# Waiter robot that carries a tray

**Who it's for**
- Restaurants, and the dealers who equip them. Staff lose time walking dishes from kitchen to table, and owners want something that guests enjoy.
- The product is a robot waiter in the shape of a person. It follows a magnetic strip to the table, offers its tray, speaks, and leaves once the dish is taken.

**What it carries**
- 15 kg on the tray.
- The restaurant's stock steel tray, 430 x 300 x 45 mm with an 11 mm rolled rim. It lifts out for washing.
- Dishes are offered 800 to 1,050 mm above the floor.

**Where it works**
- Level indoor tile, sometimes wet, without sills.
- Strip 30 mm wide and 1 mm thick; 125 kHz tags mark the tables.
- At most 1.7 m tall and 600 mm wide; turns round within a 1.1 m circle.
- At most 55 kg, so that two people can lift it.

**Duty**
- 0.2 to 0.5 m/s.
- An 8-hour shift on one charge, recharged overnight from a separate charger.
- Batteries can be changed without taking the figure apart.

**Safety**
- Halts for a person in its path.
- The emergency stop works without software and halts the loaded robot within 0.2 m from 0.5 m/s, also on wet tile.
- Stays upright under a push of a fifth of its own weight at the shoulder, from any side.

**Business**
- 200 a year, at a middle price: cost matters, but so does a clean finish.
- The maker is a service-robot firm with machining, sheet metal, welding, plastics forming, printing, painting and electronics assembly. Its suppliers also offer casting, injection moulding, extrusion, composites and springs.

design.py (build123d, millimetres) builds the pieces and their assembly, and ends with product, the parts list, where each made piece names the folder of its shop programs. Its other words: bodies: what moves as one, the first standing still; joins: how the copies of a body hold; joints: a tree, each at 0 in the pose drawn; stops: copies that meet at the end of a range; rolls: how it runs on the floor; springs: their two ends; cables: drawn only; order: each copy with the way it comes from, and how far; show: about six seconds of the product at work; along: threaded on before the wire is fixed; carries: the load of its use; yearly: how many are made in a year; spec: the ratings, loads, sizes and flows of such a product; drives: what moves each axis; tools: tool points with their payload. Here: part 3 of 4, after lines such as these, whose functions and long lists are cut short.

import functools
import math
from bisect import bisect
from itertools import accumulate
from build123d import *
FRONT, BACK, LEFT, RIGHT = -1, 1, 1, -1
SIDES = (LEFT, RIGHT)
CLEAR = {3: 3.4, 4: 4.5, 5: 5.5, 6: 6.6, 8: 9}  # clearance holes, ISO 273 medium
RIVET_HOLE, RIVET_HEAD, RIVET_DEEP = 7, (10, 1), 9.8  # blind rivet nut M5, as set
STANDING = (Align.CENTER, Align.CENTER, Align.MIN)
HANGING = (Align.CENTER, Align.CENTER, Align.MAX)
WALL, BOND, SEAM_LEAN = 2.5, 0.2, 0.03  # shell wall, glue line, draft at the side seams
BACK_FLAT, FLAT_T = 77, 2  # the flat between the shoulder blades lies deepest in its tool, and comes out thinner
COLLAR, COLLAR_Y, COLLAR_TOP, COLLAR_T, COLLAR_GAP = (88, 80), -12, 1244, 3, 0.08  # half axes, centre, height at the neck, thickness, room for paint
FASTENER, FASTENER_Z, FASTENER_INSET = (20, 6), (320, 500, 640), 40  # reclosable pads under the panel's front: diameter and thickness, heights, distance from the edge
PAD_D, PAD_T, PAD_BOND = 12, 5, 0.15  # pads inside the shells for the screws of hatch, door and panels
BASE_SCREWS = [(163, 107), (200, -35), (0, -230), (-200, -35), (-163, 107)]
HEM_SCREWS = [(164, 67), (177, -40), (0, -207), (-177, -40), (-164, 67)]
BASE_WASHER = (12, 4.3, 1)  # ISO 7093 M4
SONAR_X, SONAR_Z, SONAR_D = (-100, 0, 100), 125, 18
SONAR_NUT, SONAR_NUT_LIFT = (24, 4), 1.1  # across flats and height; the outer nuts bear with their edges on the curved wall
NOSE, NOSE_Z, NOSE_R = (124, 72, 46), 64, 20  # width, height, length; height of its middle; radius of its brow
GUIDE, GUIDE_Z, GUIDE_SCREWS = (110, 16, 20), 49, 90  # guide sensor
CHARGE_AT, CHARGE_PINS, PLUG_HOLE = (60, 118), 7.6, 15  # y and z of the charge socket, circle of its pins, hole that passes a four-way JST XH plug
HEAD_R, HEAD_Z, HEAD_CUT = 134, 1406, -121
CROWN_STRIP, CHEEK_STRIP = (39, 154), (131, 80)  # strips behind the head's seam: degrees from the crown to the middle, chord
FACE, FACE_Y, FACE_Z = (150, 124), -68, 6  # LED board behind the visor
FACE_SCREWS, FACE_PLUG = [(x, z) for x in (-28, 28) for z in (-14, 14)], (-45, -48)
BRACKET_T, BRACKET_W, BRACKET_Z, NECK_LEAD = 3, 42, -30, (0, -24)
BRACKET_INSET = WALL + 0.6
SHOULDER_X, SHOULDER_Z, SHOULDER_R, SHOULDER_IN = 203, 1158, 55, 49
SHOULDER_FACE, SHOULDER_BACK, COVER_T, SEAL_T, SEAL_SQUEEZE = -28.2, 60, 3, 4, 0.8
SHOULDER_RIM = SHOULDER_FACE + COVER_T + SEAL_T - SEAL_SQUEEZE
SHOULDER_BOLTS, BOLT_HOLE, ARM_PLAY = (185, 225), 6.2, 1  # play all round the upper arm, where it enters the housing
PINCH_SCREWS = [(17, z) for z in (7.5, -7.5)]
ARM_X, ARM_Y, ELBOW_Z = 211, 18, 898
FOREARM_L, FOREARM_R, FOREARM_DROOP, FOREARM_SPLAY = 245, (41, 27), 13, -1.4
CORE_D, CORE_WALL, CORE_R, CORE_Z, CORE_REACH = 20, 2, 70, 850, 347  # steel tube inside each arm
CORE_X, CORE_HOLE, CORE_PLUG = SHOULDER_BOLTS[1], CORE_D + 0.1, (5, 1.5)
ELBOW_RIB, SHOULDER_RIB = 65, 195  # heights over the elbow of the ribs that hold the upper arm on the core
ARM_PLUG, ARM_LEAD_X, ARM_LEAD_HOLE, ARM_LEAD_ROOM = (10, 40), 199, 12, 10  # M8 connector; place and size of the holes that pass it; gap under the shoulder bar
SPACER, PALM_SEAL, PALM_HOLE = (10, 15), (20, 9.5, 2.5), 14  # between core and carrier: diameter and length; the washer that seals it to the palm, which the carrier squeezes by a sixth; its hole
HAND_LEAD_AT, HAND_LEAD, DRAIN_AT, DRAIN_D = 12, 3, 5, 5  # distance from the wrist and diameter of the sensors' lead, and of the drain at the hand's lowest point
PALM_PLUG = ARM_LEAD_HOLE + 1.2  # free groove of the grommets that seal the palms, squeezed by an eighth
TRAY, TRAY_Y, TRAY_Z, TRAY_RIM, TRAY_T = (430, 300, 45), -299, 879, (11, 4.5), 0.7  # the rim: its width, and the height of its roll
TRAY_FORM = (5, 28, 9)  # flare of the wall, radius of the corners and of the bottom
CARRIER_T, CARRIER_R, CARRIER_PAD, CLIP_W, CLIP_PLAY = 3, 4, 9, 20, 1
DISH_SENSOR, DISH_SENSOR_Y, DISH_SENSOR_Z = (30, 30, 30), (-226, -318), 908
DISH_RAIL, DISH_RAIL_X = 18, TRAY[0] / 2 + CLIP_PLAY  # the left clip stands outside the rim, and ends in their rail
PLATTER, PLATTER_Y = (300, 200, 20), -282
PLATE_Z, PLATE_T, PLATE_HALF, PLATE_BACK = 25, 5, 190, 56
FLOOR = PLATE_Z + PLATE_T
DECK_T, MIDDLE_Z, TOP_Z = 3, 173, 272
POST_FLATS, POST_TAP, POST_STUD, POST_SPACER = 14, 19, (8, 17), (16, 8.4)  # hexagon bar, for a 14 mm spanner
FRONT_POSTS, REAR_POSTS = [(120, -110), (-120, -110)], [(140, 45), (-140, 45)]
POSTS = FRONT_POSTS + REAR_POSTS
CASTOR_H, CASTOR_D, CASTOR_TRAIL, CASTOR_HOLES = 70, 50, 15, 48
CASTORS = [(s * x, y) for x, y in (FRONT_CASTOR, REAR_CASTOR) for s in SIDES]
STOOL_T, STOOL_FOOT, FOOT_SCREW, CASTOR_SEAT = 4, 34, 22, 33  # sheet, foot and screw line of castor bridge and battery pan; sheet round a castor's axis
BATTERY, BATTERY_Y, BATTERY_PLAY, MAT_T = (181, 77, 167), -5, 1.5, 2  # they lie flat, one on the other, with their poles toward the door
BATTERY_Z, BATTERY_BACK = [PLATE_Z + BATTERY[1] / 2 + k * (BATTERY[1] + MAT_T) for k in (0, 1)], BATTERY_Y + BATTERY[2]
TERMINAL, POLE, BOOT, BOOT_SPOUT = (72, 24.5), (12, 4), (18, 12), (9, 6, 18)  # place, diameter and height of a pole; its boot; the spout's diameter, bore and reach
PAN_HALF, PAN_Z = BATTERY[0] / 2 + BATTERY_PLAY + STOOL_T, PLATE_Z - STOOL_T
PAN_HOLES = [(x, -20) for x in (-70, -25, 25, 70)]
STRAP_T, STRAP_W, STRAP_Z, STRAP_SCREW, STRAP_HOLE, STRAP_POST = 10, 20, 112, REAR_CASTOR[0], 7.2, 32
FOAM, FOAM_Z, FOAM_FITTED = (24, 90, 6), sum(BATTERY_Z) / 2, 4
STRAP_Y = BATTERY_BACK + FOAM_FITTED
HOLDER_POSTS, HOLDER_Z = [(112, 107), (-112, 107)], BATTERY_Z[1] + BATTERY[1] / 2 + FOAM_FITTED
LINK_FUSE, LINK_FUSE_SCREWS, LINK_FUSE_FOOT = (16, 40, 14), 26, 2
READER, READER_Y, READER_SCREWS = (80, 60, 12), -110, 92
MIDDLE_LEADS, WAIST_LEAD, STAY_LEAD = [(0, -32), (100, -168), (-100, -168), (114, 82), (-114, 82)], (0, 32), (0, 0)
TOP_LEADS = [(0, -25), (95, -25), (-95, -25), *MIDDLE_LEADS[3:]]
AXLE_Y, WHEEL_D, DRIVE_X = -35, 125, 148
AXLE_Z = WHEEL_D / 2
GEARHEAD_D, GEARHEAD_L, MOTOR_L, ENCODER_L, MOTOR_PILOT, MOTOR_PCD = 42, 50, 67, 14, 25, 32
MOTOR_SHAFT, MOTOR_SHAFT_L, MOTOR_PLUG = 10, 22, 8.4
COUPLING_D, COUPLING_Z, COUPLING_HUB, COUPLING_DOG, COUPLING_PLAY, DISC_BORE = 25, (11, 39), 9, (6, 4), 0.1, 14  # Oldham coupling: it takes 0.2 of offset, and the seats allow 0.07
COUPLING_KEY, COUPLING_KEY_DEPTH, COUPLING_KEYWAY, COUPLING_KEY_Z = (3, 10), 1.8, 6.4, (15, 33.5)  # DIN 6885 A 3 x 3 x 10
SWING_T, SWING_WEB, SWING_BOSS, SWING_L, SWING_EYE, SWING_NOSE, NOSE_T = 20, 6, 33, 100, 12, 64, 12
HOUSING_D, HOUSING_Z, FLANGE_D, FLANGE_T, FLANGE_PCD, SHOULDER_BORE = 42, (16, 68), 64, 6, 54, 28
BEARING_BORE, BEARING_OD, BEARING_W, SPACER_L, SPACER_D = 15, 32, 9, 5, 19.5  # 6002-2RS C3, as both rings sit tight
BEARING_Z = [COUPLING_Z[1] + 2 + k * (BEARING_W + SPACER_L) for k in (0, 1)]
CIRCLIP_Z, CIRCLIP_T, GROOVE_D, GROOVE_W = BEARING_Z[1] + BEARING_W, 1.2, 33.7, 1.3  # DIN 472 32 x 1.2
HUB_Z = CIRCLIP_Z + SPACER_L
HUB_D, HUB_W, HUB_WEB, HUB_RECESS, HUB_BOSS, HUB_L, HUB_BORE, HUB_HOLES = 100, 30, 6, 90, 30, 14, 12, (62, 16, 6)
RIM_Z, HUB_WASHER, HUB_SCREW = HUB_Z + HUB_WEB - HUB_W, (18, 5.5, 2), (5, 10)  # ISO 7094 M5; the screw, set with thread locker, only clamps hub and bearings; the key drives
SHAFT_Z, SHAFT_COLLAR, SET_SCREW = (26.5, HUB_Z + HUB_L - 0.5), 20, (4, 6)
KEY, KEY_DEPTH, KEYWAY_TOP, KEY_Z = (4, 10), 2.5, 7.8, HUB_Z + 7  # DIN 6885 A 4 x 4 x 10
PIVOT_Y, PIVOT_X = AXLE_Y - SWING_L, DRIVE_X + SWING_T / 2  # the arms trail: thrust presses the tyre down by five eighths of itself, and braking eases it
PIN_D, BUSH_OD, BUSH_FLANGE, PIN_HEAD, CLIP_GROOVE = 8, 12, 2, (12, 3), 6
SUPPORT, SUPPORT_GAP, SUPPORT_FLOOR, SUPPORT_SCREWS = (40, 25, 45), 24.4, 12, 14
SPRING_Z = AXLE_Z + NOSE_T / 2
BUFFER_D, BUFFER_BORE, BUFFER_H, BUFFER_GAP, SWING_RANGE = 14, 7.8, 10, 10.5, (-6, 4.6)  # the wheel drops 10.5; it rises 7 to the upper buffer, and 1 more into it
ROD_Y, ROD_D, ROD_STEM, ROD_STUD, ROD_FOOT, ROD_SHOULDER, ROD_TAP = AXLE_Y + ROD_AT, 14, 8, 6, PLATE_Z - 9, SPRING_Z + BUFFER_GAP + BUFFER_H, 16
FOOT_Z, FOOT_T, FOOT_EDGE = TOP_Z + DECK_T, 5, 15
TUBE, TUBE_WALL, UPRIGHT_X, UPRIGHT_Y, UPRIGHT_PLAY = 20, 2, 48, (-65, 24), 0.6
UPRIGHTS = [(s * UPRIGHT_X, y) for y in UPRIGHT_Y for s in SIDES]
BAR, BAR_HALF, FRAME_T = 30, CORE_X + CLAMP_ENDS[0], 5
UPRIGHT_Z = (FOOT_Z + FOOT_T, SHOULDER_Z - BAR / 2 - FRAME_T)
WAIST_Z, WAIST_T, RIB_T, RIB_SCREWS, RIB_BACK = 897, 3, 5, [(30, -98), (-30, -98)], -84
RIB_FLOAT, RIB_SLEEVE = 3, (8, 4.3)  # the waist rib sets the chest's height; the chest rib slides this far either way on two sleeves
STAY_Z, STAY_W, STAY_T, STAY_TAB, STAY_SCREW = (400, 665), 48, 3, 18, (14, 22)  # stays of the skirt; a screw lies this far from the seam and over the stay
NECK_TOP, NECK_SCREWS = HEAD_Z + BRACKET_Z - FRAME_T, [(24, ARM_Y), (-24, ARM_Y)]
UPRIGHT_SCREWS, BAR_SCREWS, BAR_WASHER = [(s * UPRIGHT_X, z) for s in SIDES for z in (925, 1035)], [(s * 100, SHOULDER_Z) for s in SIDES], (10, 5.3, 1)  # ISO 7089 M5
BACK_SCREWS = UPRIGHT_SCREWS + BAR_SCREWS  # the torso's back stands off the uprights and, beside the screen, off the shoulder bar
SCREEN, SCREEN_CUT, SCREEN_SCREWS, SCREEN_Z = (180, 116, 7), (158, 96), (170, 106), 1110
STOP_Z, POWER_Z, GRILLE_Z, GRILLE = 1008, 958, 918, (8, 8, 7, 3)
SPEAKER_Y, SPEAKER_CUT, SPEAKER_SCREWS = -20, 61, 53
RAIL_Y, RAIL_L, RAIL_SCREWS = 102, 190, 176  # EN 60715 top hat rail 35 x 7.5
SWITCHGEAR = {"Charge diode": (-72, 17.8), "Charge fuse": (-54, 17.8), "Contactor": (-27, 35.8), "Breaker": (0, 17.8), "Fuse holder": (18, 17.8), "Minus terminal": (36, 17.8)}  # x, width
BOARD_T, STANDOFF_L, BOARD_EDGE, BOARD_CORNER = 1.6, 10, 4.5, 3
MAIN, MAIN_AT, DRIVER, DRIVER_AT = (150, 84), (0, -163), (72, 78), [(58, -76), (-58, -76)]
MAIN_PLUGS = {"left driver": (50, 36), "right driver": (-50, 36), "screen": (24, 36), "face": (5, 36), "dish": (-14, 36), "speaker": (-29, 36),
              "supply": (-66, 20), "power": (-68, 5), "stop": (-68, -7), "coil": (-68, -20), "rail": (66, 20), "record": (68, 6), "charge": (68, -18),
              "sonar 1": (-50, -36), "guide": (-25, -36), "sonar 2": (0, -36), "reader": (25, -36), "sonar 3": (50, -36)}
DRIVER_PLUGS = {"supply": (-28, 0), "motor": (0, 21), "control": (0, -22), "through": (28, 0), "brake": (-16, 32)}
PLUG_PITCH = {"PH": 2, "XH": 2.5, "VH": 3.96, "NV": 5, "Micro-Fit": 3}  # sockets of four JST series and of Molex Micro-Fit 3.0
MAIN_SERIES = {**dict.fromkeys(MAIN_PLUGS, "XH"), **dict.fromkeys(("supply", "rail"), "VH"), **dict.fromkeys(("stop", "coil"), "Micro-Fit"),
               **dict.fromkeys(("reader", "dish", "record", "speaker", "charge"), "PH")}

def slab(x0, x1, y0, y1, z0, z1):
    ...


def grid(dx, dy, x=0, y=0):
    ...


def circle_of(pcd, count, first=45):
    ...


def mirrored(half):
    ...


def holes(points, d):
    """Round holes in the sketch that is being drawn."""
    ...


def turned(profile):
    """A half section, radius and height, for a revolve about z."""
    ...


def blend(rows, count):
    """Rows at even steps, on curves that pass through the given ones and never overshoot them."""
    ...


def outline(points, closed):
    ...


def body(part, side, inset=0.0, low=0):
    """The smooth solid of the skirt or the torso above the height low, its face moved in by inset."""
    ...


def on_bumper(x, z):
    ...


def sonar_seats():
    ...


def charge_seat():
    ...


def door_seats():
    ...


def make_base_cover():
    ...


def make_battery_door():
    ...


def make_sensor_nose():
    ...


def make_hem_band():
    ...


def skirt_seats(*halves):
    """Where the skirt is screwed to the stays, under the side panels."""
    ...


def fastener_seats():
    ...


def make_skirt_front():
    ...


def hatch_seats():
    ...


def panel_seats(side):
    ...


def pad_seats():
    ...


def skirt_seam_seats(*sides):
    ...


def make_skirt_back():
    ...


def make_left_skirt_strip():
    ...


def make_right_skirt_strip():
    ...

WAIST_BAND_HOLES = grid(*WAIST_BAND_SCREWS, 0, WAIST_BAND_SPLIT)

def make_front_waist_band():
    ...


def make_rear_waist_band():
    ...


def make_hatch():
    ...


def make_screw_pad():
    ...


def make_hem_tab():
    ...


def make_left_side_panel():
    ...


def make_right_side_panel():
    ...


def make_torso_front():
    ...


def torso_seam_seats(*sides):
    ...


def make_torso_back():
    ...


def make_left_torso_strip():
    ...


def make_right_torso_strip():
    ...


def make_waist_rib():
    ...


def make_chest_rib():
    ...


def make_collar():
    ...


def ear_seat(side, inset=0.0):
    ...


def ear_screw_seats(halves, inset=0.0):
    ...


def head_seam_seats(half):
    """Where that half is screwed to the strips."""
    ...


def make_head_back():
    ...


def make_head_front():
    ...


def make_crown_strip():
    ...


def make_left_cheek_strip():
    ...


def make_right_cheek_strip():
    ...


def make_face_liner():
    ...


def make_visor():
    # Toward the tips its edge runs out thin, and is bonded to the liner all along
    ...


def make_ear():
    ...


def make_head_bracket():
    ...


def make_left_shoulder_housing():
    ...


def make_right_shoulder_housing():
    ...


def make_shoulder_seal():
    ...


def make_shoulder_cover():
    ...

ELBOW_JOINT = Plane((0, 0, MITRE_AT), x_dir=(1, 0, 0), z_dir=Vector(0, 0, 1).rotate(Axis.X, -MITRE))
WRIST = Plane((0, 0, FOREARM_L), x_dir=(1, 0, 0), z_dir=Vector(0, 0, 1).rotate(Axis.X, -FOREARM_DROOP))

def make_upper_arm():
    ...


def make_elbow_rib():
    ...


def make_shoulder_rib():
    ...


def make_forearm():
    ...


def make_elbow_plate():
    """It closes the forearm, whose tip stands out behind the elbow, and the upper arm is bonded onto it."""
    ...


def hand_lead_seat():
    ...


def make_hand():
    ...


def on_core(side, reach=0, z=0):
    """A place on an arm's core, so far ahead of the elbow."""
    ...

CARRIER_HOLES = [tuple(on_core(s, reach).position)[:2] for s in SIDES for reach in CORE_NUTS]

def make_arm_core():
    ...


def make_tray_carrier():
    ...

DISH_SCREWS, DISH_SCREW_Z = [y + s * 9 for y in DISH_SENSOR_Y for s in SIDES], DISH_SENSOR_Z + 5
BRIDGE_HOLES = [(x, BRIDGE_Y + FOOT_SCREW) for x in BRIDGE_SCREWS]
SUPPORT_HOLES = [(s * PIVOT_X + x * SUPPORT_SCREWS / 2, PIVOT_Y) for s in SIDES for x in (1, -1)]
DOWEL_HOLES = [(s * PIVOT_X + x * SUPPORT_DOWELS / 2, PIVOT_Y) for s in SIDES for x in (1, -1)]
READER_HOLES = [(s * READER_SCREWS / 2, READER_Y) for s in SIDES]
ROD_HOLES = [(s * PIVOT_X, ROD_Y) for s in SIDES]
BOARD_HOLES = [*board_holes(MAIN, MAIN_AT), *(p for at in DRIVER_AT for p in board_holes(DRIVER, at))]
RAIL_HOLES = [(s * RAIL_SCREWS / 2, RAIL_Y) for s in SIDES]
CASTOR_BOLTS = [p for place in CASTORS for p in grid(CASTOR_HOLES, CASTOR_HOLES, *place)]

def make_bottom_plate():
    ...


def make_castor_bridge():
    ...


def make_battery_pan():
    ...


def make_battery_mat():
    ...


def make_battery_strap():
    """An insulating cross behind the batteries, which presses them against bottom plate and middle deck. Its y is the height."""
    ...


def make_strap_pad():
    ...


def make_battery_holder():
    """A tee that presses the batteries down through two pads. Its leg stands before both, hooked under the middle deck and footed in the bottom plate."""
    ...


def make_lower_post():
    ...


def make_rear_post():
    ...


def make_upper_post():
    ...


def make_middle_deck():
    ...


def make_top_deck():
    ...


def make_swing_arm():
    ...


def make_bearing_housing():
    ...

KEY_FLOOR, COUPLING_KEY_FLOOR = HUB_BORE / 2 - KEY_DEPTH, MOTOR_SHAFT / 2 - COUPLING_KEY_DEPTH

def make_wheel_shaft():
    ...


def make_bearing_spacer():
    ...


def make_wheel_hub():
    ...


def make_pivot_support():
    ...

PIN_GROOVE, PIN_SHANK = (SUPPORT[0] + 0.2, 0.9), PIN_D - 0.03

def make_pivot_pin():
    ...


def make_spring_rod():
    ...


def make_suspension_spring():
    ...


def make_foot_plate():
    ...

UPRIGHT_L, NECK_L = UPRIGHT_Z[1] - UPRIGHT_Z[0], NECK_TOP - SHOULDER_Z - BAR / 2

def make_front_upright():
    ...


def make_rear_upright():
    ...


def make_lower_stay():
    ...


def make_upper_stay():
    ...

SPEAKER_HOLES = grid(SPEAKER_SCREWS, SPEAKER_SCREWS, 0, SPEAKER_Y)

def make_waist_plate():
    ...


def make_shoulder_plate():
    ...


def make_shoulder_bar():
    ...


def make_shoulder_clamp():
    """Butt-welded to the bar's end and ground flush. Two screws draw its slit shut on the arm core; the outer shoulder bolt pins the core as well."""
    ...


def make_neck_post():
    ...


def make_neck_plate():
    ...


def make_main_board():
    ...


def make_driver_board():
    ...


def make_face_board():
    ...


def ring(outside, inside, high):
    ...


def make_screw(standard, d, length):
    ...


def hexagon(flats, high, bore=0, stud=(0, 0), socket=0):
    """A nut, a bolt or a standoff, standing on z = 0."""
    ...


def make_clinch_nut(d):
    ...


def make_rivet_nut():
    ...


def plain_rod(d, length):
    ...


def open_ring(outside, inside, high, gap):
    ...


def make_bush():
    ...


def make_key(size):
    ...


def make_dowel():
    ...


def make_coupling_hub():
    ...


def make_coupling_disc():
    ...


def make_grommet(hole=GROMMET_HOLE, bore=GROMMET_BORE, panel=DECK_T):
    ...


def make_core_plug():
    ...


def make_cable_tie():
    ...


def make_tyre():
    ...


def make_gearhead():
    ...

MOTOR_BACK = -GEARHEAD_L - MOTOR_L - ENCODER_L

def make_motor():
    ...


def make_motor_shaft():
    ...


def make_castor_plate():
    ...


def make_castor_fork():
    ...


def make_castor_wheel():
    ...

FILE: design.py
def make_battery():
    with BuildPart() as battery:
        Box(*BATTERY, align=STANDING)
        fillet(battery.edges().filter_by(Axis.Z), 4)
        with Locations(*((s * TERMINAL[0], -TERMINAL[1], BATTERY[2]) for s in SIDES)):
            Cylinder(POLE[0] / 2, POLE[1], align=STANDING)
    return battery.part


def make_pole_boot():
    # The cable's lug and its M5 bolt lie under it
    spout = Location((0, 0, POLE[1] + 2.5), (0, 90, 0))
    with BuildPart() as boot:
        Cylinder(BOOT[0] / 2, BOOT[1], align=STANDING)
        fillet(boot.edges().sort_by(Axis.Z)[-1], 0.8)
        with Locations(spout):
            Cylinder(BOOT_SPOUT[0] / 2, BOOT_SPOUT[2], align=STANDING)
            Cylinder(BOOT_SPOUT[1] / 2, BOOT_SPOUT[2], align=STANDING, mode=Mode.SUBTRACT)
        Cylinder(POLE[0] / 2 - 0.2, BOOT[1] - 1.5, align=STANDING, mode=Mode.SUBTRACT)
    return boot.part


def make_link_fuse():
    with BuildPart() as holder:
        Box(*LINK_FUSE, align=STANDING)
        fillet(holder.edges().filter_by(Axis.Z), 3)
        with BuildSketch():
            SlotOverall(LINK_FUSE_SCREWS + 10, 10)
            holes([(s * LINK_FUSE_SCREWS / 2, 0) for s in SIDES], CLEAR[3])
        extrude(amount=LINK_FUSE_FOOT)
    return holder.part


def make_card_reader():
    with BuildPart() as reader:
        Box(*READER, align=HANGING)
        with BuildSketch():
            RectangleRounded(READER_SCREWS + 12, 20, 4)
            holes([(x, 0) for x, _ in READER_HOLES], CLEAR[4])
        extrude(amount=-3)
    return reader.part


def make_guide_sensor():
    with BuildPart() as sensor:
        Box(*GUIDE, align=STANDING)
        with GridLocations(GUIDE_SCREWS, 0, 2, 1):
            Hole(3 / 2, 8)
    return sensor.part


def make_sonar():
    with BuildPart() as sonar:
        revolve(turned([(0, -24), (SONAR_D / 2, -24), (SONAR_D / 2, 0), (11, 0), (11, 1.5), (10, 2.5), (7.5, 2.5), (7.5, 1.5), (0, 1.5)]), Axis.Z)
    return sonar.part


def make_charge_socket():
    with BuildPart() as socket:
        revolve(turned([(0, -7.5), (8, -7.5), (8, -2.5), (9.5, -2.5), (9.5, 0), (8, 0), (8, 11.5), (6.6, 11.5), (6.6, 1), (0, 1)]), Axis.Z)
        with Locations(*((x, y, -1) for x, y in circle_of(CHARGE_PINS, 3))):
            Cylinder(1, 22)
    return socket.part


def make_rail():
    with BuildPart() as rail:
        with BuildSketch(Plane.YZ):
            Polygon(*mirrored([(13.5, 0), (13.5, 6.5), (17.5, 6.5), (17.5, 7.5), (12.5, 7.5), (12.5, 1)]), align=None)
        extrude(amount=RAIL_L / 2, both=True)
        with GridLocations(RAIL_SCREWS, 0, 2, 1):
            Hole(CLEAR[4] / 2)
    return rail.part


def make_switchgear(name):
    """A modular housing to DIN 43880, whose sprung foot grips the rail."""
    with BuildPart() as unit:
        with BuildSketch(Plane.YZ):
            Polygon(*mirrored([(17.5, 7.5), (17.5, 6.5), (16.8, 6.5), (18.5, 3), (40, 3), (40, 50), (22.5, 50), (22.5, 72)]), align=None)
        extrude(amount=SWITCHGEAR[name][1] / 2, both=True)
        with Locations((0, 31, 50), (0, -31, 50)):
            Hole(3.5, 5)  # terminal screws
        if name == "Breaker":
            with Locations((0, 6, 72)):
                Box(12, 8, 9, align=STANDING)
    return unit.part


def make_screen():
    with BuildPart() as screen:
        with BuildSketch():
            RectangleRounded(*SCREEN[:2], 5)
        extrude(amount=SCREEN[2])
        with BuildSketch():
            RectangleRounded(SCREEN_CUT[0] - 1, SCREEN_CUT[1] - 1, 5)
        extrude(amount=-22)
        with Locations((0, 0, SCREEN[2])):
            Box(154, 86, 1.5, align=HANGING, mode=Mode.SUBTRACT)
        with GridLocations(*SCREEN_SCREWS, 2, 2):
            Hole(3 / 2, 5)
    return screen.part


def pane(wide, high, thick):
    with BuildPart() as glass:
        Box(wide, high, thick, align=STANDING)
    return glass.part


def make_stop_body():
    with BuildPart() as holder:
        revolve(turned([(0, -34), (9.8, -34), (9.8, -13), (11, -13), (11, 0), (14.75, 0), (14.75, 10), (13.75, 11), (9.15, 11), (9.15, 5.2), (0, 5.2)]), Axis.Z)
        with Locations((-5, 0, -34), (5, 0, -34)):
            Box(0.5, 2.8, 7, align=HANGING)
    return holder.part


def make_stop_head():
    with BuildPart() as head:
        with Locations((0, 0, 20)):
            Cylinder(20, 19, align=STANDING)
        fillet(head.edges().group_by(Axis.Z)[-1], 9.5)
        with Locations((0, 0, 10.2)):
            Cylinder(9, 12, align=STANDING)
    return head.part


def make_power_switch():
    with BuildPart() as switch:
        revolve(turned([(0, -30), (8.5, -30), (8.5, -16), (9.5, -16), (9.5, 0), (11, 0), (11, 1.2), (10.2, 2), (7.35, 2), (7.35, -3), (0, -3)]), Axis.Z)
        with Locations((-4.75, 0, -30), (4.75, 0, -30)):
            Box(0.5, 2.8, 7, align=HANGING)
    return switch.part


def make_speaker():
    with BuildPart() as speaker:
        with BuildSketch():
            RectangleRounded(66, 66, 6)
            holes(grid(SPEAKER_SCREWS, SPEAKER_SCREWS), 3.6)
            Circle(29, mode=Mode.SUBTRACT)
        extrude(amount=0.8)
        revolve(turned([(0, -33), (22.5, -33), (22.5, -19), (25.5, -19), (30, 0), (30, 0.8), (27, 3), (24, 0.8), (9.6, -15), (0, -12)]), Axis.Z)  # magnet, basket and cone
    return speaker.part


DISH_WINDOW = (24, 11)


def make_dish_sensor():
    with BuildPart() as sensor:
        Box(*DISH_SENSOR, align=(Align.CENTER, Align.MIN, Align.MIN))
        fillet(sensor.edges().filter_by(Axis.Z), 2)
        with Locations((0, 23, 0)):
            Box(*DISH_WINDOW, 1, align=STANDING, mode=Mode.SUBTRACT)
        with Locations(*((y - DISH_SENSOR_Y[0], DISH_SCREW_Z - DISH_SENSOR_Z) for y in DISH_SCREWS[:2])):
            Hole(3 / 2, 8)
    return sensor.part


def pan_body(size, flare, corner, bottom, inset=0.0):
    with BuildPart() as pan:
        with BuildSketch(Plane.XY.offset(inset)):
            RectangleRounded(size[0] - 2 * (flare + inset), size[1] - 2 * (flare + inset), corner - inset)
        extrude(amount=size[2] - inset, taper=-math.degrees(math.atan(flare / size[2])))
        fillet(pan.edges().group_by(Axis.Z)[0], bottom - inset)
    return pan.part


def make_tray():
    mouth = (TRAY[0] - 2 * TRAY_RIM[0], TRAY[1] - 2 * TRAY_RIM[0], TRAY[2])
    with BuildPart() as tray:
        with BuildSketch(Plane.XY.offset(TRAY[2])):
            RectangleRounded(*TRAY[:2], 36)
        extrude(amount=-TRAY_RIM[1])
        fillet(tray.edges().filter_by(Axis.Z, reverse=True), 2)  # rolled rim
        add(pan_body(mouth, *TRAY_FORM))
        add(pan_body(mouth, *TRAY_FORM, TRAY_T), mode=Mode.SUBTRACT)
    return tray.part


def make_platter():
    with BuildPart() as platter:
        add(pan_body(PLATTER, 24, 8, 6))
        add(pan_body(PLATTER, 24, 8, 6, 3), mode=Mode.SUBTRACT)
    return platter.part


# The scarf is knotted at the nape. Its point hangs to the right of the breastbone, and the folds beneath it spill out to the left
# Rows: degrees from the front toward the left; radius and height of the upper edge, of the point's edge and of the hem
SCARF = [(-180, 58, 1270, 64, 1258, 69, 1238), (-125, 72, 1266, 76, 1253, 74, 1240), (-88, 73, 1270, 84, 1243, 82, 1235), (-60, 69, 1274, 101, 1224, 96, 1218),
         (-37, 67, 1274, 120, 1208, 112, 1205), (-17, 65, 1273, 94, 1234, 114, 1201), (8, 64, 1269, 79, 1247, 107, 1203), (36, 64, 1264, 69, 1254, 81, 1227),
         (90, 60, 1266, 64, 1257, 72, 1240), (180, 58, 1270, 64, 1258, 69, 1238)]
SCARF_EDGE, SCARF_BELLY, SCARF_PLEAT, SCARF_KNOT = 3, 4, 0.12, (68, 1262, 13)  # doubled edge, fullness, depth of the folds for their length; y, height and radius of the knot
SCARF_ENDS = [Vector(40, 0, z) for z in (1260, 1190)]  # each section starts and ends inside the neck
SCARF_NECK = [(58, COLLAR_TOP), (51.5, 1258), (50.5, 1273), (50.5, 1300)]  # radius, height


def scarf_section(turn, *sizes):
    """From inside the neck over the upper edge, down the point, and through two folds to the hem."""
    top, point, hem = (Vector(r, 0, z) for r, z in zip(sizes[::2], sizes[1::2]))
    tuck = point + Vector(-2 * SCARF_EDGE, 0, -SCARF_EDGE / 2)
    draped = lambda a, b, t, rise: a + (b - a) * t + (b - a).cross(Vector(0, 1, 0)).normalized() * rise
    folds = [draped(tuck, hem, k / 6, SCARF_PLEAT * (hem - tuck).length * bool(k % 3)) for k in range(7)]
    points = [SCARF_ENDS[0], top + Vector(-SCARF_EDGE, 0, 1), *(draped(top, point, k / 4, SCARF_BELLY * math.sin(k * math.pi / 4)) for k in range(5)),
              point + Vector(-1, 0, -SCARF_EDGE / 2), *folds, hem + Vector(-12, 0, -8), SCARF_ENDS[1]]
    return [p.rotate(Axis.Z, turn - 90) for p in points]


def make_scarf():
    sections = [scarf_section(*row) for row in blend(SCARF, 49)[:-1]]
    shoulders = body("torso", 0, -COLLAR_T - 2 * BOND, 1150) & slab(-200, 200, -200, 200, 1000, COLLAR_TOP)
    with BuildPart() as scarf:
        add(Solid.make_loft([outline(list(line), True) for line in zip(*sections)], ruled=True))
        with Locations((0, *SCARF_KNOT[:2])):
            Sphere(SCARF_KNOT[2], rotation=(90, 0, 30))
        add(shoulders, mode=Mode.SUBTRACT)
        revolve(turned([(0, COLLAR_TOP), *SCARF_NECK, (0, SCARF_NECK[-1][1])]), Axis.Z, mode=Mode.SUBTRACT)
    return scarf.part


# ---- Places
def at(points, z, part, flip=False):
    return [Location((p[0], p[1], z), (180 * flip, 0, 0)) * part for p in points]


def drive(side):
    """The frame of one wheel drive: z outward along the axle, x toward the pivot."""
    return Plane((side * DRIVE_X, AXLE_Y, AXLE_Z), x_dir=(0, -1, 0), z_dir=(side, 0, 0)).location


def on_drives(part, z=0, points=((0, 0),), turn=Rot(0, 0, 0)):
    return [drive(s) * Pos(x, y, z) * turn * part for s in SIDES for x, y in points]


def elbow(side):
    return Pos(side * ARM_X, ARM_Y, ELBOW_Z) * Rot(0, 0, side * FOREARM_SPLAY)


def forearm(side):
    return elbow(side) * Rot(90 + FOREARM_DROOP, 0, 0)


def in_palm(side):
    """The seat of the plug in a hand's lead hole; its lips follow the palm's curve."""
    return forearm(side) * WRIST.location * hand_lead_seat().offset(-0.6).location


def shoulder(side, y, turn=True):
    return Plane((side * SHOULDER_X, y, SHOULDER_Z), x_dir=(side if turn else 1, 0, 0), z_dir=(0, 1, 0)).location


def on_back(x, z, y=BACK_FLAT, way=1):
    return Plane((x, y, z), x_dir=(-1, 0, 0), z_dir=(0, way, 0)).location


def on_face(x, z, y):
    return Plane((x, y, HEAD_Z + FACE_Z + z), x_dir=(1, 0, 0), z_dir=(0, -1, 0)).location


def on_rail(y, z, x=DISH_RAIL_X + CARRIER_T, way=1):
    return Plane((x, y, z), x_dir=(0, 1, 0), z_dir=(way, 0, 0)).location


HEAD, UP, OVER = Pos(0, 0, HEAD_Z), Rot(0, 0, 90), Rot(180, 0, 0)
DECK, SHELF = MIDDLE_Z + DECK_T, FOOT_Z + FOOT_T
BOARD_Z = DECK + STANDOFF_L
SHOULDER_HOLES = [s * x for s in SIDES for x in SHOULDER_BOLTS]
COUPLING_HUBS = [drive(s) * place for s in SIDES for place in (Pos(0, 0, COUPLING_Z[0]) * UP, Pos(0, 0, COUPLING_Z[1]) * OVER)]
POLES = {"minus": (0, LEFT, 180), "lower link": (0, RIGHT, 180), "upper link": (1, LEFT, 0), "plus": (1, RIGHT, 0)}  # battery, side, turn of the boot
CLAMPS = [Pos(s * CORE_X, ARM_Y, SHOULDER_Z) * Rot(0, 90 - 90 * s, 0) for s in SIDES]
ARM_PLUG_AT = (166, ARM_Y - 11, SHOULDER_Z - (BAR + ARM_PLUG[0]) / 2)

if __name__ == "__main__":
    arm, housing, shaft, spacer, hub, support, pin = make_swing_arm(), make_bearing_housing(), make_wheel_shaft(), make_bearing_spacer(), make_wheel_hub(), make_pivot_support(), make_pivot_pin()
    outer_ring, inner_ring, bush, grommet = ring(BEARING_OD, 21, BEARING_W), ring(20.4, BEARING_BORE, BEARING_W), make_bush(), make_grommet()
    castor_plate, castor_fork, castor_wheel, battery = make_castor_plate(), make_castor_fork(), make_castor_wheel(), make_battery()
    upper_arm, lower_arm, hand, core, seal, cover, ear = make_upper_arm(), make_forearm(), make_hand(), make_arm_core(), make_shoulder_seal(), make_shoulder_cover(), make_ear()
    sonar, sonar_nut, dish_sensor, dish_lens, lock_nut = make_sonar(), hexagon(*SONAR_NUT, SONAR_D), make_dish_sensor(), pane(*DISH_WINDOW, 1), hexagon(10, 7, 6)
    standoff, long_standoff, pin_clip = hexagon(5.5, STANDOFF_L, 3, (3, 6), 6), hexagon(8, 40, 5, (5, 10), 10), open_ring(12, CLIP_GROOVE, 0.7, 5.2)
    rivet_nut, pad, tapping, short_tapping = make_rivet_nut(), make_screw_pad(), make_screw("TAPPING", 2.9, 13), make_screw("TAPPING", 2.9, 9.5)
    buffer, foam = ring(BUFFER_D, BUFFER_BORE, BUFFER_H), make_strap_pad()
    m3x6, m3x8, m4x8, m5x8, m6x16 = (make_screw("ISO7380", *size) for size in ((3, 6), (3, 8), (4, 8), (5, 8), (6, 16)))
    m4x12, m4x16, m6x45, m8x20 = (make_screw("ISO4762", *size) for size in ((4, 12), (4, 16), (6, 45), (8, 20)))
    pivots = [Plane((s * (PIVOT_X + SUPPORT[0] / 2), PIVOT_Y, AXLE_Z), z_dir=(-s, 0, 0), x_dir=(0, s * -1, 0)).location for s in SIDES]
    assembly = Compound(children=[
        Pos(0, 0, PLATE_Z) * make_bottom_plate(),  # Bottom plate-1
        *at([(s * PIVOT_X, PIVOT_Y) for s in SIDES], FLOOR, support),  # Pivot support
        *at(SUPPORT_HOLES, PLATE_Z, m6x16, True),  # Support screw
        *at(DOWEL_HOLES, PLATE_Z, make_dowel()),  # Support dowel
        *[p * pin for p in pivots],  # Pivot pin
        *[p * Pos(0, 0, PIN_GROOVE[0] + 0.1) * OVER * Pos(0, 0, -0.7) * pin_clip for p in pivots],  # Pin clip
        *on_drives(arm),  # Swing arm
        *[drive(s) * Pos(SWING_L, 0, z) * turn * bush for s in SIDES for z, turn in ((SWING_T, Rot(0, 0, 0)), (0, OVER))],  # Pivot bush
        *on_drives(make_gearhead(), turn=UP),  # Gearhead
        *[drive(s) * Rot(0, 0, -90 * s) * motor for motor in [make_motor()] for s in SIDES],  # Motor
        *on_drives(make_motor_shaft(), turn=UP),  # Motor shaft
        *on_drives(m4x12, SWING_WEB, circle_of(MOTOR_PCD, 4)),  # Motor screw
        *on_drives(housing),  # Bearing housing
        *on_drives(m4x16, SWING_T + FLANGE_T, circle_of(FLANGE_PCD, 4)),  # Housing screw
        *[drive(s) * Pos(0, 0, z) * outer_ring for s in SIDES for z in BEARING_Z],  # Bearing outer ring
        *[drive(s) * Pos(0, 0, z) * inner_ring for s in SIDES for z in BEARING_Z],  # Bearing inner ring
        *[drive(s) * Pos(0, 0, z + BEARING_W) * spacer for s in SIDES for z in BEARING_Z],  # Bearing spacer
        *on_drives(open_ring(GROOVE_D, 28, CIRCLIP_T, 8), CIRCLIP_Z),  # Bearing circlip
        *on_drives(shaft),  # Wheel shaft
        *[place * part for part in [make_coupling_hub()] for place in COUPLING_HUBS],  # Coupling hub
        *on_drives(make_coupling_disc(), sum(COUPLING_Z) / 2),  # Coupling disc
        *[drive(s) * turn * Pos(COUPLING_KEY_FLOOR, 0, z) * Rot(0, 90, 0) * make_key(COUPLING_KEY) for s in SIDES for turn, z in zip((UP, Rot(0, 0, 0)), COUPLING_KEY_Z)],  # Coupling key
        *[place * Pos(-MOTOR_SHAFT / 2 - SET_SCREW[1], 0, COUPLING_HUB / 2) * Rot(0, -90, 0) * plain_rod(*SET_SCREW) for place in COUPLING_HUBS],  # Set screw
        *on_drives(make_key(KEY), KEY_Z, [(KEY_FLOOR, 0)], Rot(0, 90, 0)),  # Wheel key
        *on_drives(hub),  # Wheel hub
        *on_drives(make_tyre(), RIM_Z),  # Tyre
        *on_drives(ring(*HUB_WASHER), HUB_Z + HUB_L),  # Hub washer
        *on_drives(make_screw("ISO7380", *HUB_SCREW), HUB_Z + HUB_L + HUB_WASHER[2]),  # Hub screw
        *at(ROD_HOLES, FLOOR, buffer),  # Buffer
        *at(ROD_HOLES, ROD_SHOULDER - BUFFER_H, buffer),  # Buffer
        *at(ROD_HOLES, 0, make_spring_rod()),  # Spring rod
        *at(ROD_HOLES, SPRING_Z, make_suspension_spring()),  # Suspension spring
        *at(ROD_HOLES, DECK, m6x16),  # Rod screw
        *at(ROD_HOLES, PLATE_Z, lock_nut, True),  # Rod nut
        Pos(0, 0, FLOOR) * make_castor_bridge(),  # Castor bridge-1
        make_battery_pan(),  # Battery pan-1
        *at(BRIDGE_HOLES, FLOOR + STOOL_T, make_screw("ISO7380", 5, 10)),  # Foot screw
        *at(PAN_HOLES, PAN_Z, make_screw("ISO7380", 5, 10), True),  # Foot screw
        *at(CASTOR_BOLTS, CASTOR_H + STOOL_T, make_clinch_nut(6)),  # Castor nut
        *at(CASTORS, CASTOR_H, castor_plate),  # Castor plate
        *[Pos(x, y, CASTOR_H) * Rot(0, 0, -90) * castor_fork for x, y in CASTORS],  # Castor fork
        *[Pos(x, y, CASTOR_H) * Rot(0, 0, -90) * castor_wheel for x, y in CASTORS],  # Castor wheel
        *at(CASTOR_BOLTS, CASTOR_H - 2, hexagon(10, 4, stud=(6, 10)), True),  # Castor bolt
        Pos(0, READER_Y, PLATE_Z) * make_card_reader(),  # Card reader-1
        *at(READER_HOLES, PLATE_Z - 3, m4x8, True),  # Reader screw
        Pos(0, BATTERY_Y + BATTERY[2] / 2, PLATE_Z + BATTERY[1]) * make_battery_mat(),  # Battery mat-1
        *[Pos(0, BATTERY_Y, z) * Rot(-90, 0, 0) * battery for z in BATTERY_Z],  # Battery
        *[on_back(s * TERMINAL[0], BATTERY_Z[k] + TERMINAL[1], BATTERY_BACK) * Rot(0, 0, turn) * boot for boot in [make_pole_boot()] for k, s, turn in POLES.values()],  # Pole boot
        on_back(0, 0, STRAP_Y) * make_battery_strap(),  # Battery strap-1
        on_back(0, FOAM_Z, STRAP_Y) * foam,  # Strap pad-1
        Pos(0, FOAM[1] / 2, HOLDER_Z) * foam,  # Strap pad-2
        Pos(0, HOLDER_POSTS[0][1], HOLDER_Z) * UP * foam,  # Strap pad-3
        make_battery_holder(),  # Battery holder-1
        *at(HOLDER_POSTS, DECK, ring(*POST_SPACER, HOLDER_Z - DECK)),  # Holder spacer
        *at(HOLDER_POSTS, HOLDER_Z + STOOL_T, make_screw("ISO4762", 8, 30)),  # Holder screw
        *[on_back(s * STRAP_SCREW, STRAP_Z, STRAP_Y + STRAP_T) * ring(15, 5.3, 1) for s in SIDES],  # Strap washer
        *[on_back(s * STRAP_SCREW, STRAP_Z, STRAP_Y + STRAP_T + 1) * make_screw("ISO7380", 5, 16) for s in SIDES],  # Strap screw
        on_back(0, STRAP_Z, STRAP_Y + STRAP_T) * make_link_fuse(),  # Link fuse-1
        *[on_back(s * LINK_FUSE_SCREWS / 2, STRAP_Z, STRAP_Y + STRAP_T + LINK_FUSE_FOOT) * short_tapping for s in SIDES],  # Link fuse screw
        *at(FRONT_POSTS, FLOOR, make_lower_post()),  # Lower post
        *at(FRONT_POSTS, PLATE_Z, m8x20, True),  # Post screw
        *at(HOLDER_POSTS, CASTOR_H, m8x20, True),  # Post screw
        *at(REAR_POSTS, FLOOR, ring(*POST_SPACER, CASTOR_H - FLOOR)),  # Post spacer
        *at(REAR_POSTS + HOLDER_POSTS, CASTOR_H + STOOL_T, make_rear_post()),  # Rear post
        *at(REAR_POSTS, PLATE_Z, make_screw("ISO4762", 8, 65), True),  # Rear post screw
        Pos(0, 0, MIDDLE_Z) * make_middle_deck(),  # Middle deck-1
        *at(BASE_SCREWS, MIDDLE_Z, make_clinch_nut(4), True),  # Base nut
        *at(POSTS, DECK, make_upper_post()),  # Upper post
        Pos(0, 0, TOP_Z) * make_top_deck(),  # Top deck-1
        *at(HEM_SCREWS, TOP_Z, make_clinch_nut(4), True),  # Hem nut
        *at(RAIL_HOLES, TOP_Z, make_clinch_nut(4), True),  # Rail nut
        *[Pos(*p, z) * grommet for points, z in ((MIDDLE_LEADS, DECK), (TOP_LEADS, FOOT_Z), ([WAIST_LEAD], WAIST_Z + WAIST_T)) for p in points],  # Grommet
        *[Pos(*STAY_LEAD, z + STAY_T) * grommet for z in STAY_Z],  # Grommet
        *at(BOARD_HOLES, DECK, standoff),  # Board standoff
        Pos(*MAIN_AT, BOARD_Z) * make_main_board(),  # Main board-1
        *at(DRIVER_AT, BOARD_Z, make_driver_board()),  # Driver board
        *at(BOARD_HOLES, BOARD_Z + BOARD_T, m3x6),  # Board screw
        make_base_cover(),  # Base cover-1
        *at(BASE_SCREWS, DECK + WALL, ring(*BASE_WASHER)),  # Base washer

        *at(BASE_SCREWS, DECK + WALL + BASE_WASHER[2], make_screw("ISO7380", 4, 10)),  # Base screw
        make_battery_door(),  # Battery door-1
        *[seat.offset(WALL + 1.5 * BOND).location * tapping for seat in door_seats()],  # Door screw
        *[seat.location * sonar for seat in sonar_seats()],  # Sonar
        *[seat.offset(-WALL - SONAR_NUT[1] - SONAR_NUT_LIFT * bool(x)).location * sonar_nut for x, seat in zip(SONAR_X, sonar_seats())],  # Sonar nut
        on_bumper(0, GUIDE_Z).location * make_guide_sensor(),  # Guide sensor-1
        *[on_bumper(s * GUIDE_SCREWS / 2, GUIDE_Z).offset(-WALL).location * OVER * m3x8 for s in SIDES],  # Guide screw
        on_bumper(0, NOSE_Z).offset(BOND).location * make_sensor_nose(),  # Sensor nose-1
        charge_seat().offset(-WALL - 0.2).location * make_charge_socket(),  # Charge socket-1
        charge_seat().location * hexagon(18, 2, 16),  # Charge socket nut-1
        make_hem_band(),  # Hem band-1
        *at(HEM_SCREWS, FOOT_Z + WALL, m4x8),  # Hem screw
        Pos(0, 0, FOOT_Z) * make_foot_plate(),  # Foot plate-1
        *at(POSTS, SHELF, m8x20),  # Frame screw
        *at(UPRIGHTS[:2], SHELF, make_front_upright()),  # Front upright
        *at(UPRIGHTS[2:], SHELF, make_rear_upright()),  # Rear upright
        make_lower_stay(),  # Lower stay-1
        make_upper_stay(),  # Upper stay-1
        Pos(0, 0, WAIST_Z) * make_waist_plate(),  # Waist plate-1
        Pos(0, 0, UPRIGHT_Z[1]) * make_shoulder_plate(),  # Shoulder plate-1
        Pos(0, ARM_Y, SHOULDER_Z) * make_shoulder_bar(),  # Shoulder bar-1
        *[place * clamp for clamp in [make_shoulder_clamp()] for place in CLAMPS],  # Shoulder clamp
        *[on_back(s * (CORE_X + x), SHOULDER_Z + z, ARM_Y - BAR / 2, -1) * make_screw("ISO4762", 6, 25) for s in SIDES for x, z in PINCH_SCREWS],  # Pinch screw
        Pos(ARM_PLUG_AT) * Rot(0, -90, 0) * plain_rod(*ARM_PLUG),  # Arm plug-1
        Pos(0, ARM_Y, NECK_TOP - NECK_L) * make_neck_post(),  # Neck post-1
        Pos(0, 0, NECK_TOP) * make_neck_plate(),  # Neck plate-1
        Pos(0, RAIL_Y, FOOT_Z) * make_rail(),  # Rail-1
        *at(RAIL_HOLES, FOOT_Z + 1, m4x8),  # Rail screw
        Pos(SWITCHGEAR["Charge diode"][0], RAIL_Y, FOOT_Z) * make_switchgear("Charge diode"),  # Charge diode-1
        Pos(SWITCHGEAR["Charge fuse"][0], RAIL_Y, FOOT_Z) * make_switchgear("Charge fuse"),  # Charge fuse-1
        Pos(SWITCHGEAR["Contactor"][0], RAIL_Y, FOOT_Z) * make_switchgear("Contactor"),  # Contactor-1
        Pos(SWITCHGEAR["Breaker"][0], RAIL_Y, FOOT_Z) * make_switchgear("Breaker"),  # Breaker-1
        Pos(SWITCHGEAR["Fuse holder"][0], RAIL_Y, FOOT_Z) * make_switchgear("Fuse holder"),  # Fuse holder-1
        Pos(SWITCHGEAR["Minus terminal"][0], RAIL_Y, FOOT_Z) * make_switchgear("Minus terminal"),  # Minus terminal-1
        Pos(0, SPEAKER_Y, WAIST_Z + WAIST_T) * make_speaker(),  # Loudspeaker-1
        *at(SPEAKER_HOLES, WAIST_Z + WAIST_T + 0.8, m3x6),  # Speaker screw
        Pos(*WAIST_LEAD, WAIST_Z + WAIST_T + 2) * make_cable_tie(),  # Cable tie-1
        make_front_waist_band(),  # Front waist band-1
        make_rear_waist_band(),  # Rear waist band-1
        *at(WAIST_BAND_HOLES, WAIST_Z + WAIST_T, short_tapping),  # Waist band screw
        make_skirt_front(),  # Skirt front-1
        make_left_skirt_strip(),  # Left skirt strip-1
        make_right_skirt_strip(),  # Right skirt strip-1
        make_skirt_back(),  # Skirt back-1
        *[seat.location * short_tapping for seat in skirt_seam_seats(*SIDES)],  # Skirt seam screw
        *[seat.offset(-WALL - PAD_BOND - PAD_T).location * pad for seat in pad_seats() + door_seats()],  # Screw pad
        *[seat.location * m4x8 for seat in skirt_seats(FRONT, BACK)],  # Skirt screw
        *[seat.offset(FASTENER[1] + 0.05).location * plain_rod(*FASTENER) for seat in fastener_seats()],  # Panel fastener
        make_left_side_panel(),  # Left side panel-1
        make_right_side_panel(),  # Right side panel-1
        *[seat.offset(WALL + 1.5 * BOND).location * tapping for s in SIDES for seat in panel_seats(s)],  # Panel screw
        make_hem_tab(),  # Hem tab-1
        make_hatch(),  # Hatch-1
        *[seat.offset(WALL + 0.05).location * tapping for seat in hatch_seats()],  # Hatch screw
        make_torso_front(),  # Torso front-1
        make_left_torso_strip(),  # Left torso strip-1
        make_right_torso_strip(),  # Right torso strip-1
        Pos(0, 0, WAIST_Z + WAIST_T) * make_waist_rib(),  # Waist rib-1
        *at(RIB_SCREWS, WAIST_Z + WAIST_T + RIB_T + 0.8, make_screw("ISO7380", 3, 10)),  # Rib screw
        *at(RIB_SCREWS, WAIST_Z + WAIST_T + RIB_T, ring(9, 3.2, 0.8)),  # Rib washer
        Pos(0, 0, UPRIGHT_Z[1] - RIB_FLOAT - RIB_T) * make_chest_rib(),  # Chest rib-1
        *at(RIB_SCREWS, UPRIGHT_Z[1], ring(*RIB_SLEEVE, RIB_T + 2 * RIB_FLOAT), True),  # Chest sleeve
        *at(RIB_SCREWS, UPRIGHT_Z[1] - RIB_T - 2 * RIB_FLOAT, make_screw("ISO7380", 4, 16), True),  # Chest screw
        *[on_back(x, z, UPRIGHT_Y[1] + TUBE / 2) * rivet_nut for x, z in UPRIGHT_SCREWS],  # Upright nut
        *[on_back(x, z, ARM_Y + BAR / 2) * rivet_nut for x, z in BAR_SCREWS],  # Bar nut
        *[on_back(x, z, ARM_Y + BAR / 2 + RIVET_HEAD[1]) * washer for washer in [ring(*BAR_WASHER)] for x, z in BAR_SCREWS],  # Bar washer
        *[on_back(x, z, UPRIGHT_Y[1] + TUBE / 2 + RIVET_HEAD[1]) * long_standoff for x, z in BACK_SCREWS],  # Back standoff
        make_torso_back(),  # Torso back-1
        *[seat.location * short_tapping for seat in torso_seam_seats(*SIDES)],  # Torso seam screw
        *[on_back(x, z) * m5x8 for x, z in BACK_SCREWS],  # Back screw
        on_back(0, SCREEN_Z) * make_screen(),  # Touch screen-1
        on_back(0, SCREEN_Z, BACK_FLAT + SCREEN[2] - 1.5) * pane(154, 86, 1),  # Screen glass-1
        *[on_back(x, z, BACK_FLAT - FLAT_T, -1) * m3x6 for x, z in grid(*SCREEN_SCREWS, 0, SCREEN_Z)],  # Screen screw
        on_back(0, STOP_Z) * make_stop_body(),  # Stop button body-1
        on_back(0, STOP_Z) * make_stop_head(),  # Stop button head-1
        on_back(0, STOP_Z, BACK_FLAT - FLAT_T, -1) * ring(29, 22, 6),  # Stop button nut-1
        on_back(0, POWER_Z) * make_power_switch(),  # Power switch-1
        on_back(0, POWER_Z, BACK_FLAT + 2.3) * plain_rod(14.5, 2.8),  # Power button-1
        on_back(0, POWER_Z, BACK_FLAT - FLAT_T, -1) * hexagon(22, 3, 19),  # Power switch nut-1
        make_collar(),  # Collar-1
        make_scarf(),  # Scarf-1
        shoulder(LEFT, SHOULDER_RIM) * make_left_shoulder_housing(),  # Left shoulder housing-1
        shoulder(RIGHT, SHOULDER_RIM, False) * make_right_shoulder_housing(),  # Right shoulder housing-1
        *[shoulder(s, SHOULDER_FACE + COVER_T) * seal for s in SIDES],  # Shoulder seal
        *[shoulder(s, SHOULDER_FACE) * cover for s in SIDES],  # Shoulder cover
        *[on_back(x, SHOULDER_Z, ARM_Y - BAR / 2 - COVER_T, -1) * m6x45 for x in SHOULDER_HOLES],  # Shoulder bolt
        *[on_back(x, SHOULDER_Z, ARM_Y + BAR / 2 + 0.1 + WALL) * lock_nut for x in SHOULDER_HOLES],  # Shoulder nut
        *[on_core(s) * core for s in SIDES],  # Arm core
        *[Pos(s * ARM_X, ARM_Y, ELBOW_Z + ELBOW_RIB) * Rot(0, 0, 90 - 90 * s) * disc for disc in [make_elbow_rib()] for s in SIDES],  # Elbow rib
        *[Pos(s * ARM_X, ARM_Y, ELBOW_Z + SHOULDER_RIB) * Rot(0, 0, 90 - 90 * s) * disc for disc in [make_shoulder_rib()] for s in SIDES],  # Shoulder rib
        *[elbow(s) * upper_arm for s in SIDES],  # Upper arm
        *[elbow(s) * ELBOW_JOINT.location * disc for disc in [make_elbow_plate()] for s in SIDES],  # Elbow plate
        *[forearm(s) * lower_arm for s in SIDES],  # Forearm
        *[forearm(s) * WRIST.location * hand for s in SIDES],  # Hand
        in_palm(LEFT) * make_grommet(PALM_PLUG, HAND_LEAD, WALL),  # Lead grommet-1
        in_palm(RIGHT) * make_grommet(PALM_PLUG, 0, WALL),  # Blind grommet-1
        *[on_core(s, CORE_REACH, CORE_Z) * Rot(90, 0, 0) * plug for plug in [make_core_plug()] for s in SIDES],  # Core plug
        *at(CARRIER_HOLES, CORE_Z + CORE_D / 2, rivet_nut),  # Core nut
        *at(CARRIER_HOLES, CORE_Z + CORE_D / 2 + RIVET_HEAD[1], ring(SPACER[0], 5.3, SPACER[1])),  # Carrier spacer
        *at(CARRIER_HOLES, TRAY_Z - CARRIER_T - PALM_SEAL[2], ring(*PALM_SEAL)),  # Palm seal
        make_tray_carrier(),  # Tray carrier-1
        *at(CARRIER_HOLES, TRAY_Z, make_screw("ISO7380", 5, 30)),  # Carrier screw
        *[on_rail(y, DISH_SENSOR_Z) * dish_sensor for y in DISH_SENSOR_Y],  # Dish sensor
        *[on_rail(y, DISH_SENSOR_Z + 23) * dish_lens for y in DISH_SENSOR_Y],  # Dish sensor lens
        *[on_rail(y, DISH_SCREW_Z, DISH_RAIL_X, -1) * m3x8 for y in DISH_SCREWS],  # Sensor screw
        Pos(0, TRAY_Y, TRAY_Z) * make_tray(),  # Tray-1
        Pos(0, PLATTER_Y, TRAY_Z + TRAY_T) * make_platter(),  # Platter-1
        HEAD * make_head_bracket(),  # Head bracket-1
        *[HEAD * seat.location * OVER * make_clinch_nut(4) for seat in ear_screw_seats(SIDES, BRACKET_INSET + BRACKET_T)],  # Ear nut
        *[on_face(x, z, FACE_Y + STANDOFF_L + BRACKET_T) * OVER * make_clinch_nut(3) for x, z in FACE_SCREWS],  # Face nut
        *at(NECK_SCREWS, HEAD_Z + BRACKET_Z + BRACKET_T, m5x8),  # Neck screw
        *[on_face(x, z, FACE_Y + STANDOFF_L) * standoff for x, z in FACE_SCREWS],  # Face standoff
        on_face(0, 0, FACE_Y) * make_face_board(),  # Face board-1
        *[on_face(x, z, FACE_Y - BOARD_T) * m3x6 for x, z in FACE_SCREWS],  # Face screw
        HEAD * make_head_front(),  # Head front-1
        *[HEAD * Rot(0, s * CROWN_STRIP[0], 0) * strip for strip in [make_crown_strip()] for s in SIDES],  # Crown strip
        HEAD * Rot(0, CHEEK_STRIP[0], 0) * make_left_cheek_strip(),  # Left cheek strip-1
        HEAD * Rot(0, -CHEEK_STRIP[0], 0) * make_right_cheek_strip(),  # Right cheek strip-1
        *[HEAD * seat.location * short_tapping for seat in head_seam_seats(FRONT)],  # Cheek screw
        HEAD * make_face_liner(),  # Face liner-1
        HEAD * make_visor(),  # Visor-1
        HEAD * make_head_back(),  # Head back-1
        *[HEAD * seat.location * short_tapping for seat in head_seam_seats(BACK)],  # Head seam screw
        *[HEAD * ear_seat(s).location * ear for s in SIDES],  # Ear
        *[HEAD * seat.location * make_screw("ISO7380", 4, 12) for seat in ear_screw_seats(SIDES, -WALL)],  # Ear screw
    ])


# ---- Cables
def lead(d, finish, corners, first="chassis"):
    """A cable along straight runs, each corner rounded to three and a half diameters."""
    points = [Vector(*p) for p in corners]
    ways = [(b - a).normalized() for a, b in zip(points, points[1:])]
    stations = [(points[0], ways[0])]
    for p, a, b in zip(points[1:], ways, ways[1:]):
        half = math.radians(a.get_angle(b)) / 2
        back, out = 3.5 * d * math.tan(half), 3.5 * d * (1 / math.cos(half) - 1)
        stations += [(p - a * back, a), *([(p + (b - a).normalized() * out, (a + b).normalized())] if half > 0.3 else []), (p + b * back, b)]
    stations.append((points[-1], ways[-1]))
    return {"d": d, "finish": finish, "through": [[first if k < 4 else "chassis", [round(v, 2) for v in p], [round(v, 4) for v in w]] for k, (p, w) in enumerate(stations)]}


def upright(point, low, high, shift=(0, 0)):
    return [(point[0] + shift[0], point[1] + shift[1], z) for z in (low, high)]


def from_main(plug, high, shift=(0, 0)):
    return upright((MAIN_AT[0] + MAIN_PLUGS[plug][0], MAIN_AT[1] + MAIN_PLUGS[plug][1]), BOARD_Z + BOARD_T, high, shift)


def from_driver(side, plug, high, shift=(0, 0)):
    x, y = DRIVER_AT[SIDES.index(side)]
    return upright((x + DRIVER_PLUGS[plug][0], y + DRIVER_PLUGS[plug][1]), BOARD_Z + BOARD_T, high, shift)


def into(unit, side, out, x=0, z=35):
    """The last run into a terminal of the switchgear, in front or behind."""
    return [(SWITCHGEAR[unit][0] + x, RAIL_Y + side * (40 + reach), SHELF + z) for reach in (out, 0)]


def pole(name):
    battery, side, _ = POLES[name]
    return (side * TERMINAL[0], BATTERY_BACK + POLE[1] + 2, BATTERY_Z[battery] + TERMINAL[1])


def moved(point, x=0, y=0, z=0):
    return (point[0] + x, point[1] + y, point[2] + z)


LOOM = dict(zip(("screen", ("stop", 1), "face", ("stop", -1), "dish", ("power", -1), "speaker", ("power", 1)), circle_of(10, 8, 0)))  # where each cable lies in the loom
FEEDS = circle_of(8, 5, 90)


def loom(plug, high, top, pin=0):
    """From the main board up through the top deck, and on through the stays and the waist plate. pin: which of two single wires."""
    place = LOOM[(plug, pin) if pin else plug]
    pitch = PLUG_PITCH[MAIN_SERIES[plug]]
    return [*from_main(plug, high, (0, pin * pitch / 2)), *upright(TOP_LEADS[0], high, 330, place), *upright(STAY_LEAD, STAY_Z[0] - 15, STAY_Z[1] + 25, place), *upright(WAIST_LEAD, 780, top, place)]


def feed(start, place, unit, x, z, side=RIGHT):
    """From a board up through the top deck to the front of the switchgear."""
    return [*start, *upright(TOP_LEADS[1 + SIDES.index(side)], start[-1][2], SHELF + z, FEEDS[place]), (side * 15, -16 + 3 * place, SHELF + z), ((SWITCHGEAR[unit][0] + x) * 0.7, 24, SHELF + z),
            *into(unit, FRONT, 10, x, z)]


def sensor_lead(start, plug, grommet, place, high):
    return [*start, *upright(MIDDLE_LEADS[grommet], start[-1][2], high, circle_of(8, 3)[place]), *from_main(plug, high)[::-1]]


def sonar_tail(k):
    """It hangs in a loop, which lets the base cover rise for service."""
    tail = [tuple(sonar_seats()[k].offset(-deep).origin) for deep in (24, 50)]
    return [*tail, moved(tail[1], z=-30)]


def link_lead(name, way):
    """From a pole to the end of the link fuse that faces it."""
    start, end = pole(name), (0, STRAP_Y + STRAP_T + LINK_FUSE[2] / 2, STRAP_Z + way * LINK_FUSE[1] / 2)
    return [start, moved(start, -way * 25), moved(end, way * 25, 0, way * 22), moved(end, z=way * 22), end]


def motor_lead(side):
    x, y = side * (DRIVE_X + MOTOR_BACK - 4.5), AXLE_Y + side * MOTOR_PLUG
    bow = [(x, y, AXLE_Z), (x - side * 19, y, AXLE_Z), (x - side * 19, y, AXLE_Z + 30), (-side * 14, y - 16, AXLE_Z + 62)]  # slack for the suspension
    return [*bow, *upright(MIDDLE_LEADS[0], MIDDLE_Z - 22, 222, (side * 3, 0)), *from_driver(side, "motor", 222)[::-1]]


def charge_lead(pin, high):
    """From a pin of the charge socket up through the middle deck, in a loop that lets the base cover rise for service."""
    tail = [tuple(charge_seat().from_local_coords((*circle_of(CHARGE_PINS, 3)[pin - 1], -deep))) for deep in (WALL + 10, 30 + 4 * pin)]
    return [*tail, moved(tail[1], z=-28), *upright(MIDDLE_LEADS[3], tail[1][2] - 28, high, FEEDS[pin + 1])]


FACE_PLUG_Z = HEAD_Z + FACE_Z + FACE_PLUG[1]
RED, BLACK, GREY = "red rubber", "black rubber", "grey rubber"
BAR_RUN = [(100, ARM_PLUG_AT[1], 1080), (100, *ARM_PLUG_AT[1:]), ARM_PLUG_AT]
THROUGH_PALM = [tuple((in_palm(LEFT) * Pos(0, 0, z)).position) for z in (-13.5, 23)]
BESIDE_CORE = moved(THROUGH_PALM[0], -13, 14, 0.5)  # in the wrist the lead passes on the inner side of the arm's core
ARM_RUN = [moved(ARM_PLUG_AT, ARM_PLUG[1]), moved(ARM_PLUG_AT, ARM_PLUG[1] + 13, -2), moved(ARM_PLUG_AT, ARM_PLUG[1] + 11, -2, -17), *upright((ARM_LEAD_X, ARM_Y), 1104, ELBOW_Z - 5),
           BESIDE_CORE, *THROUGH_PALM, (236, DISH_SENSOR_Y[0] - 15, 914)]
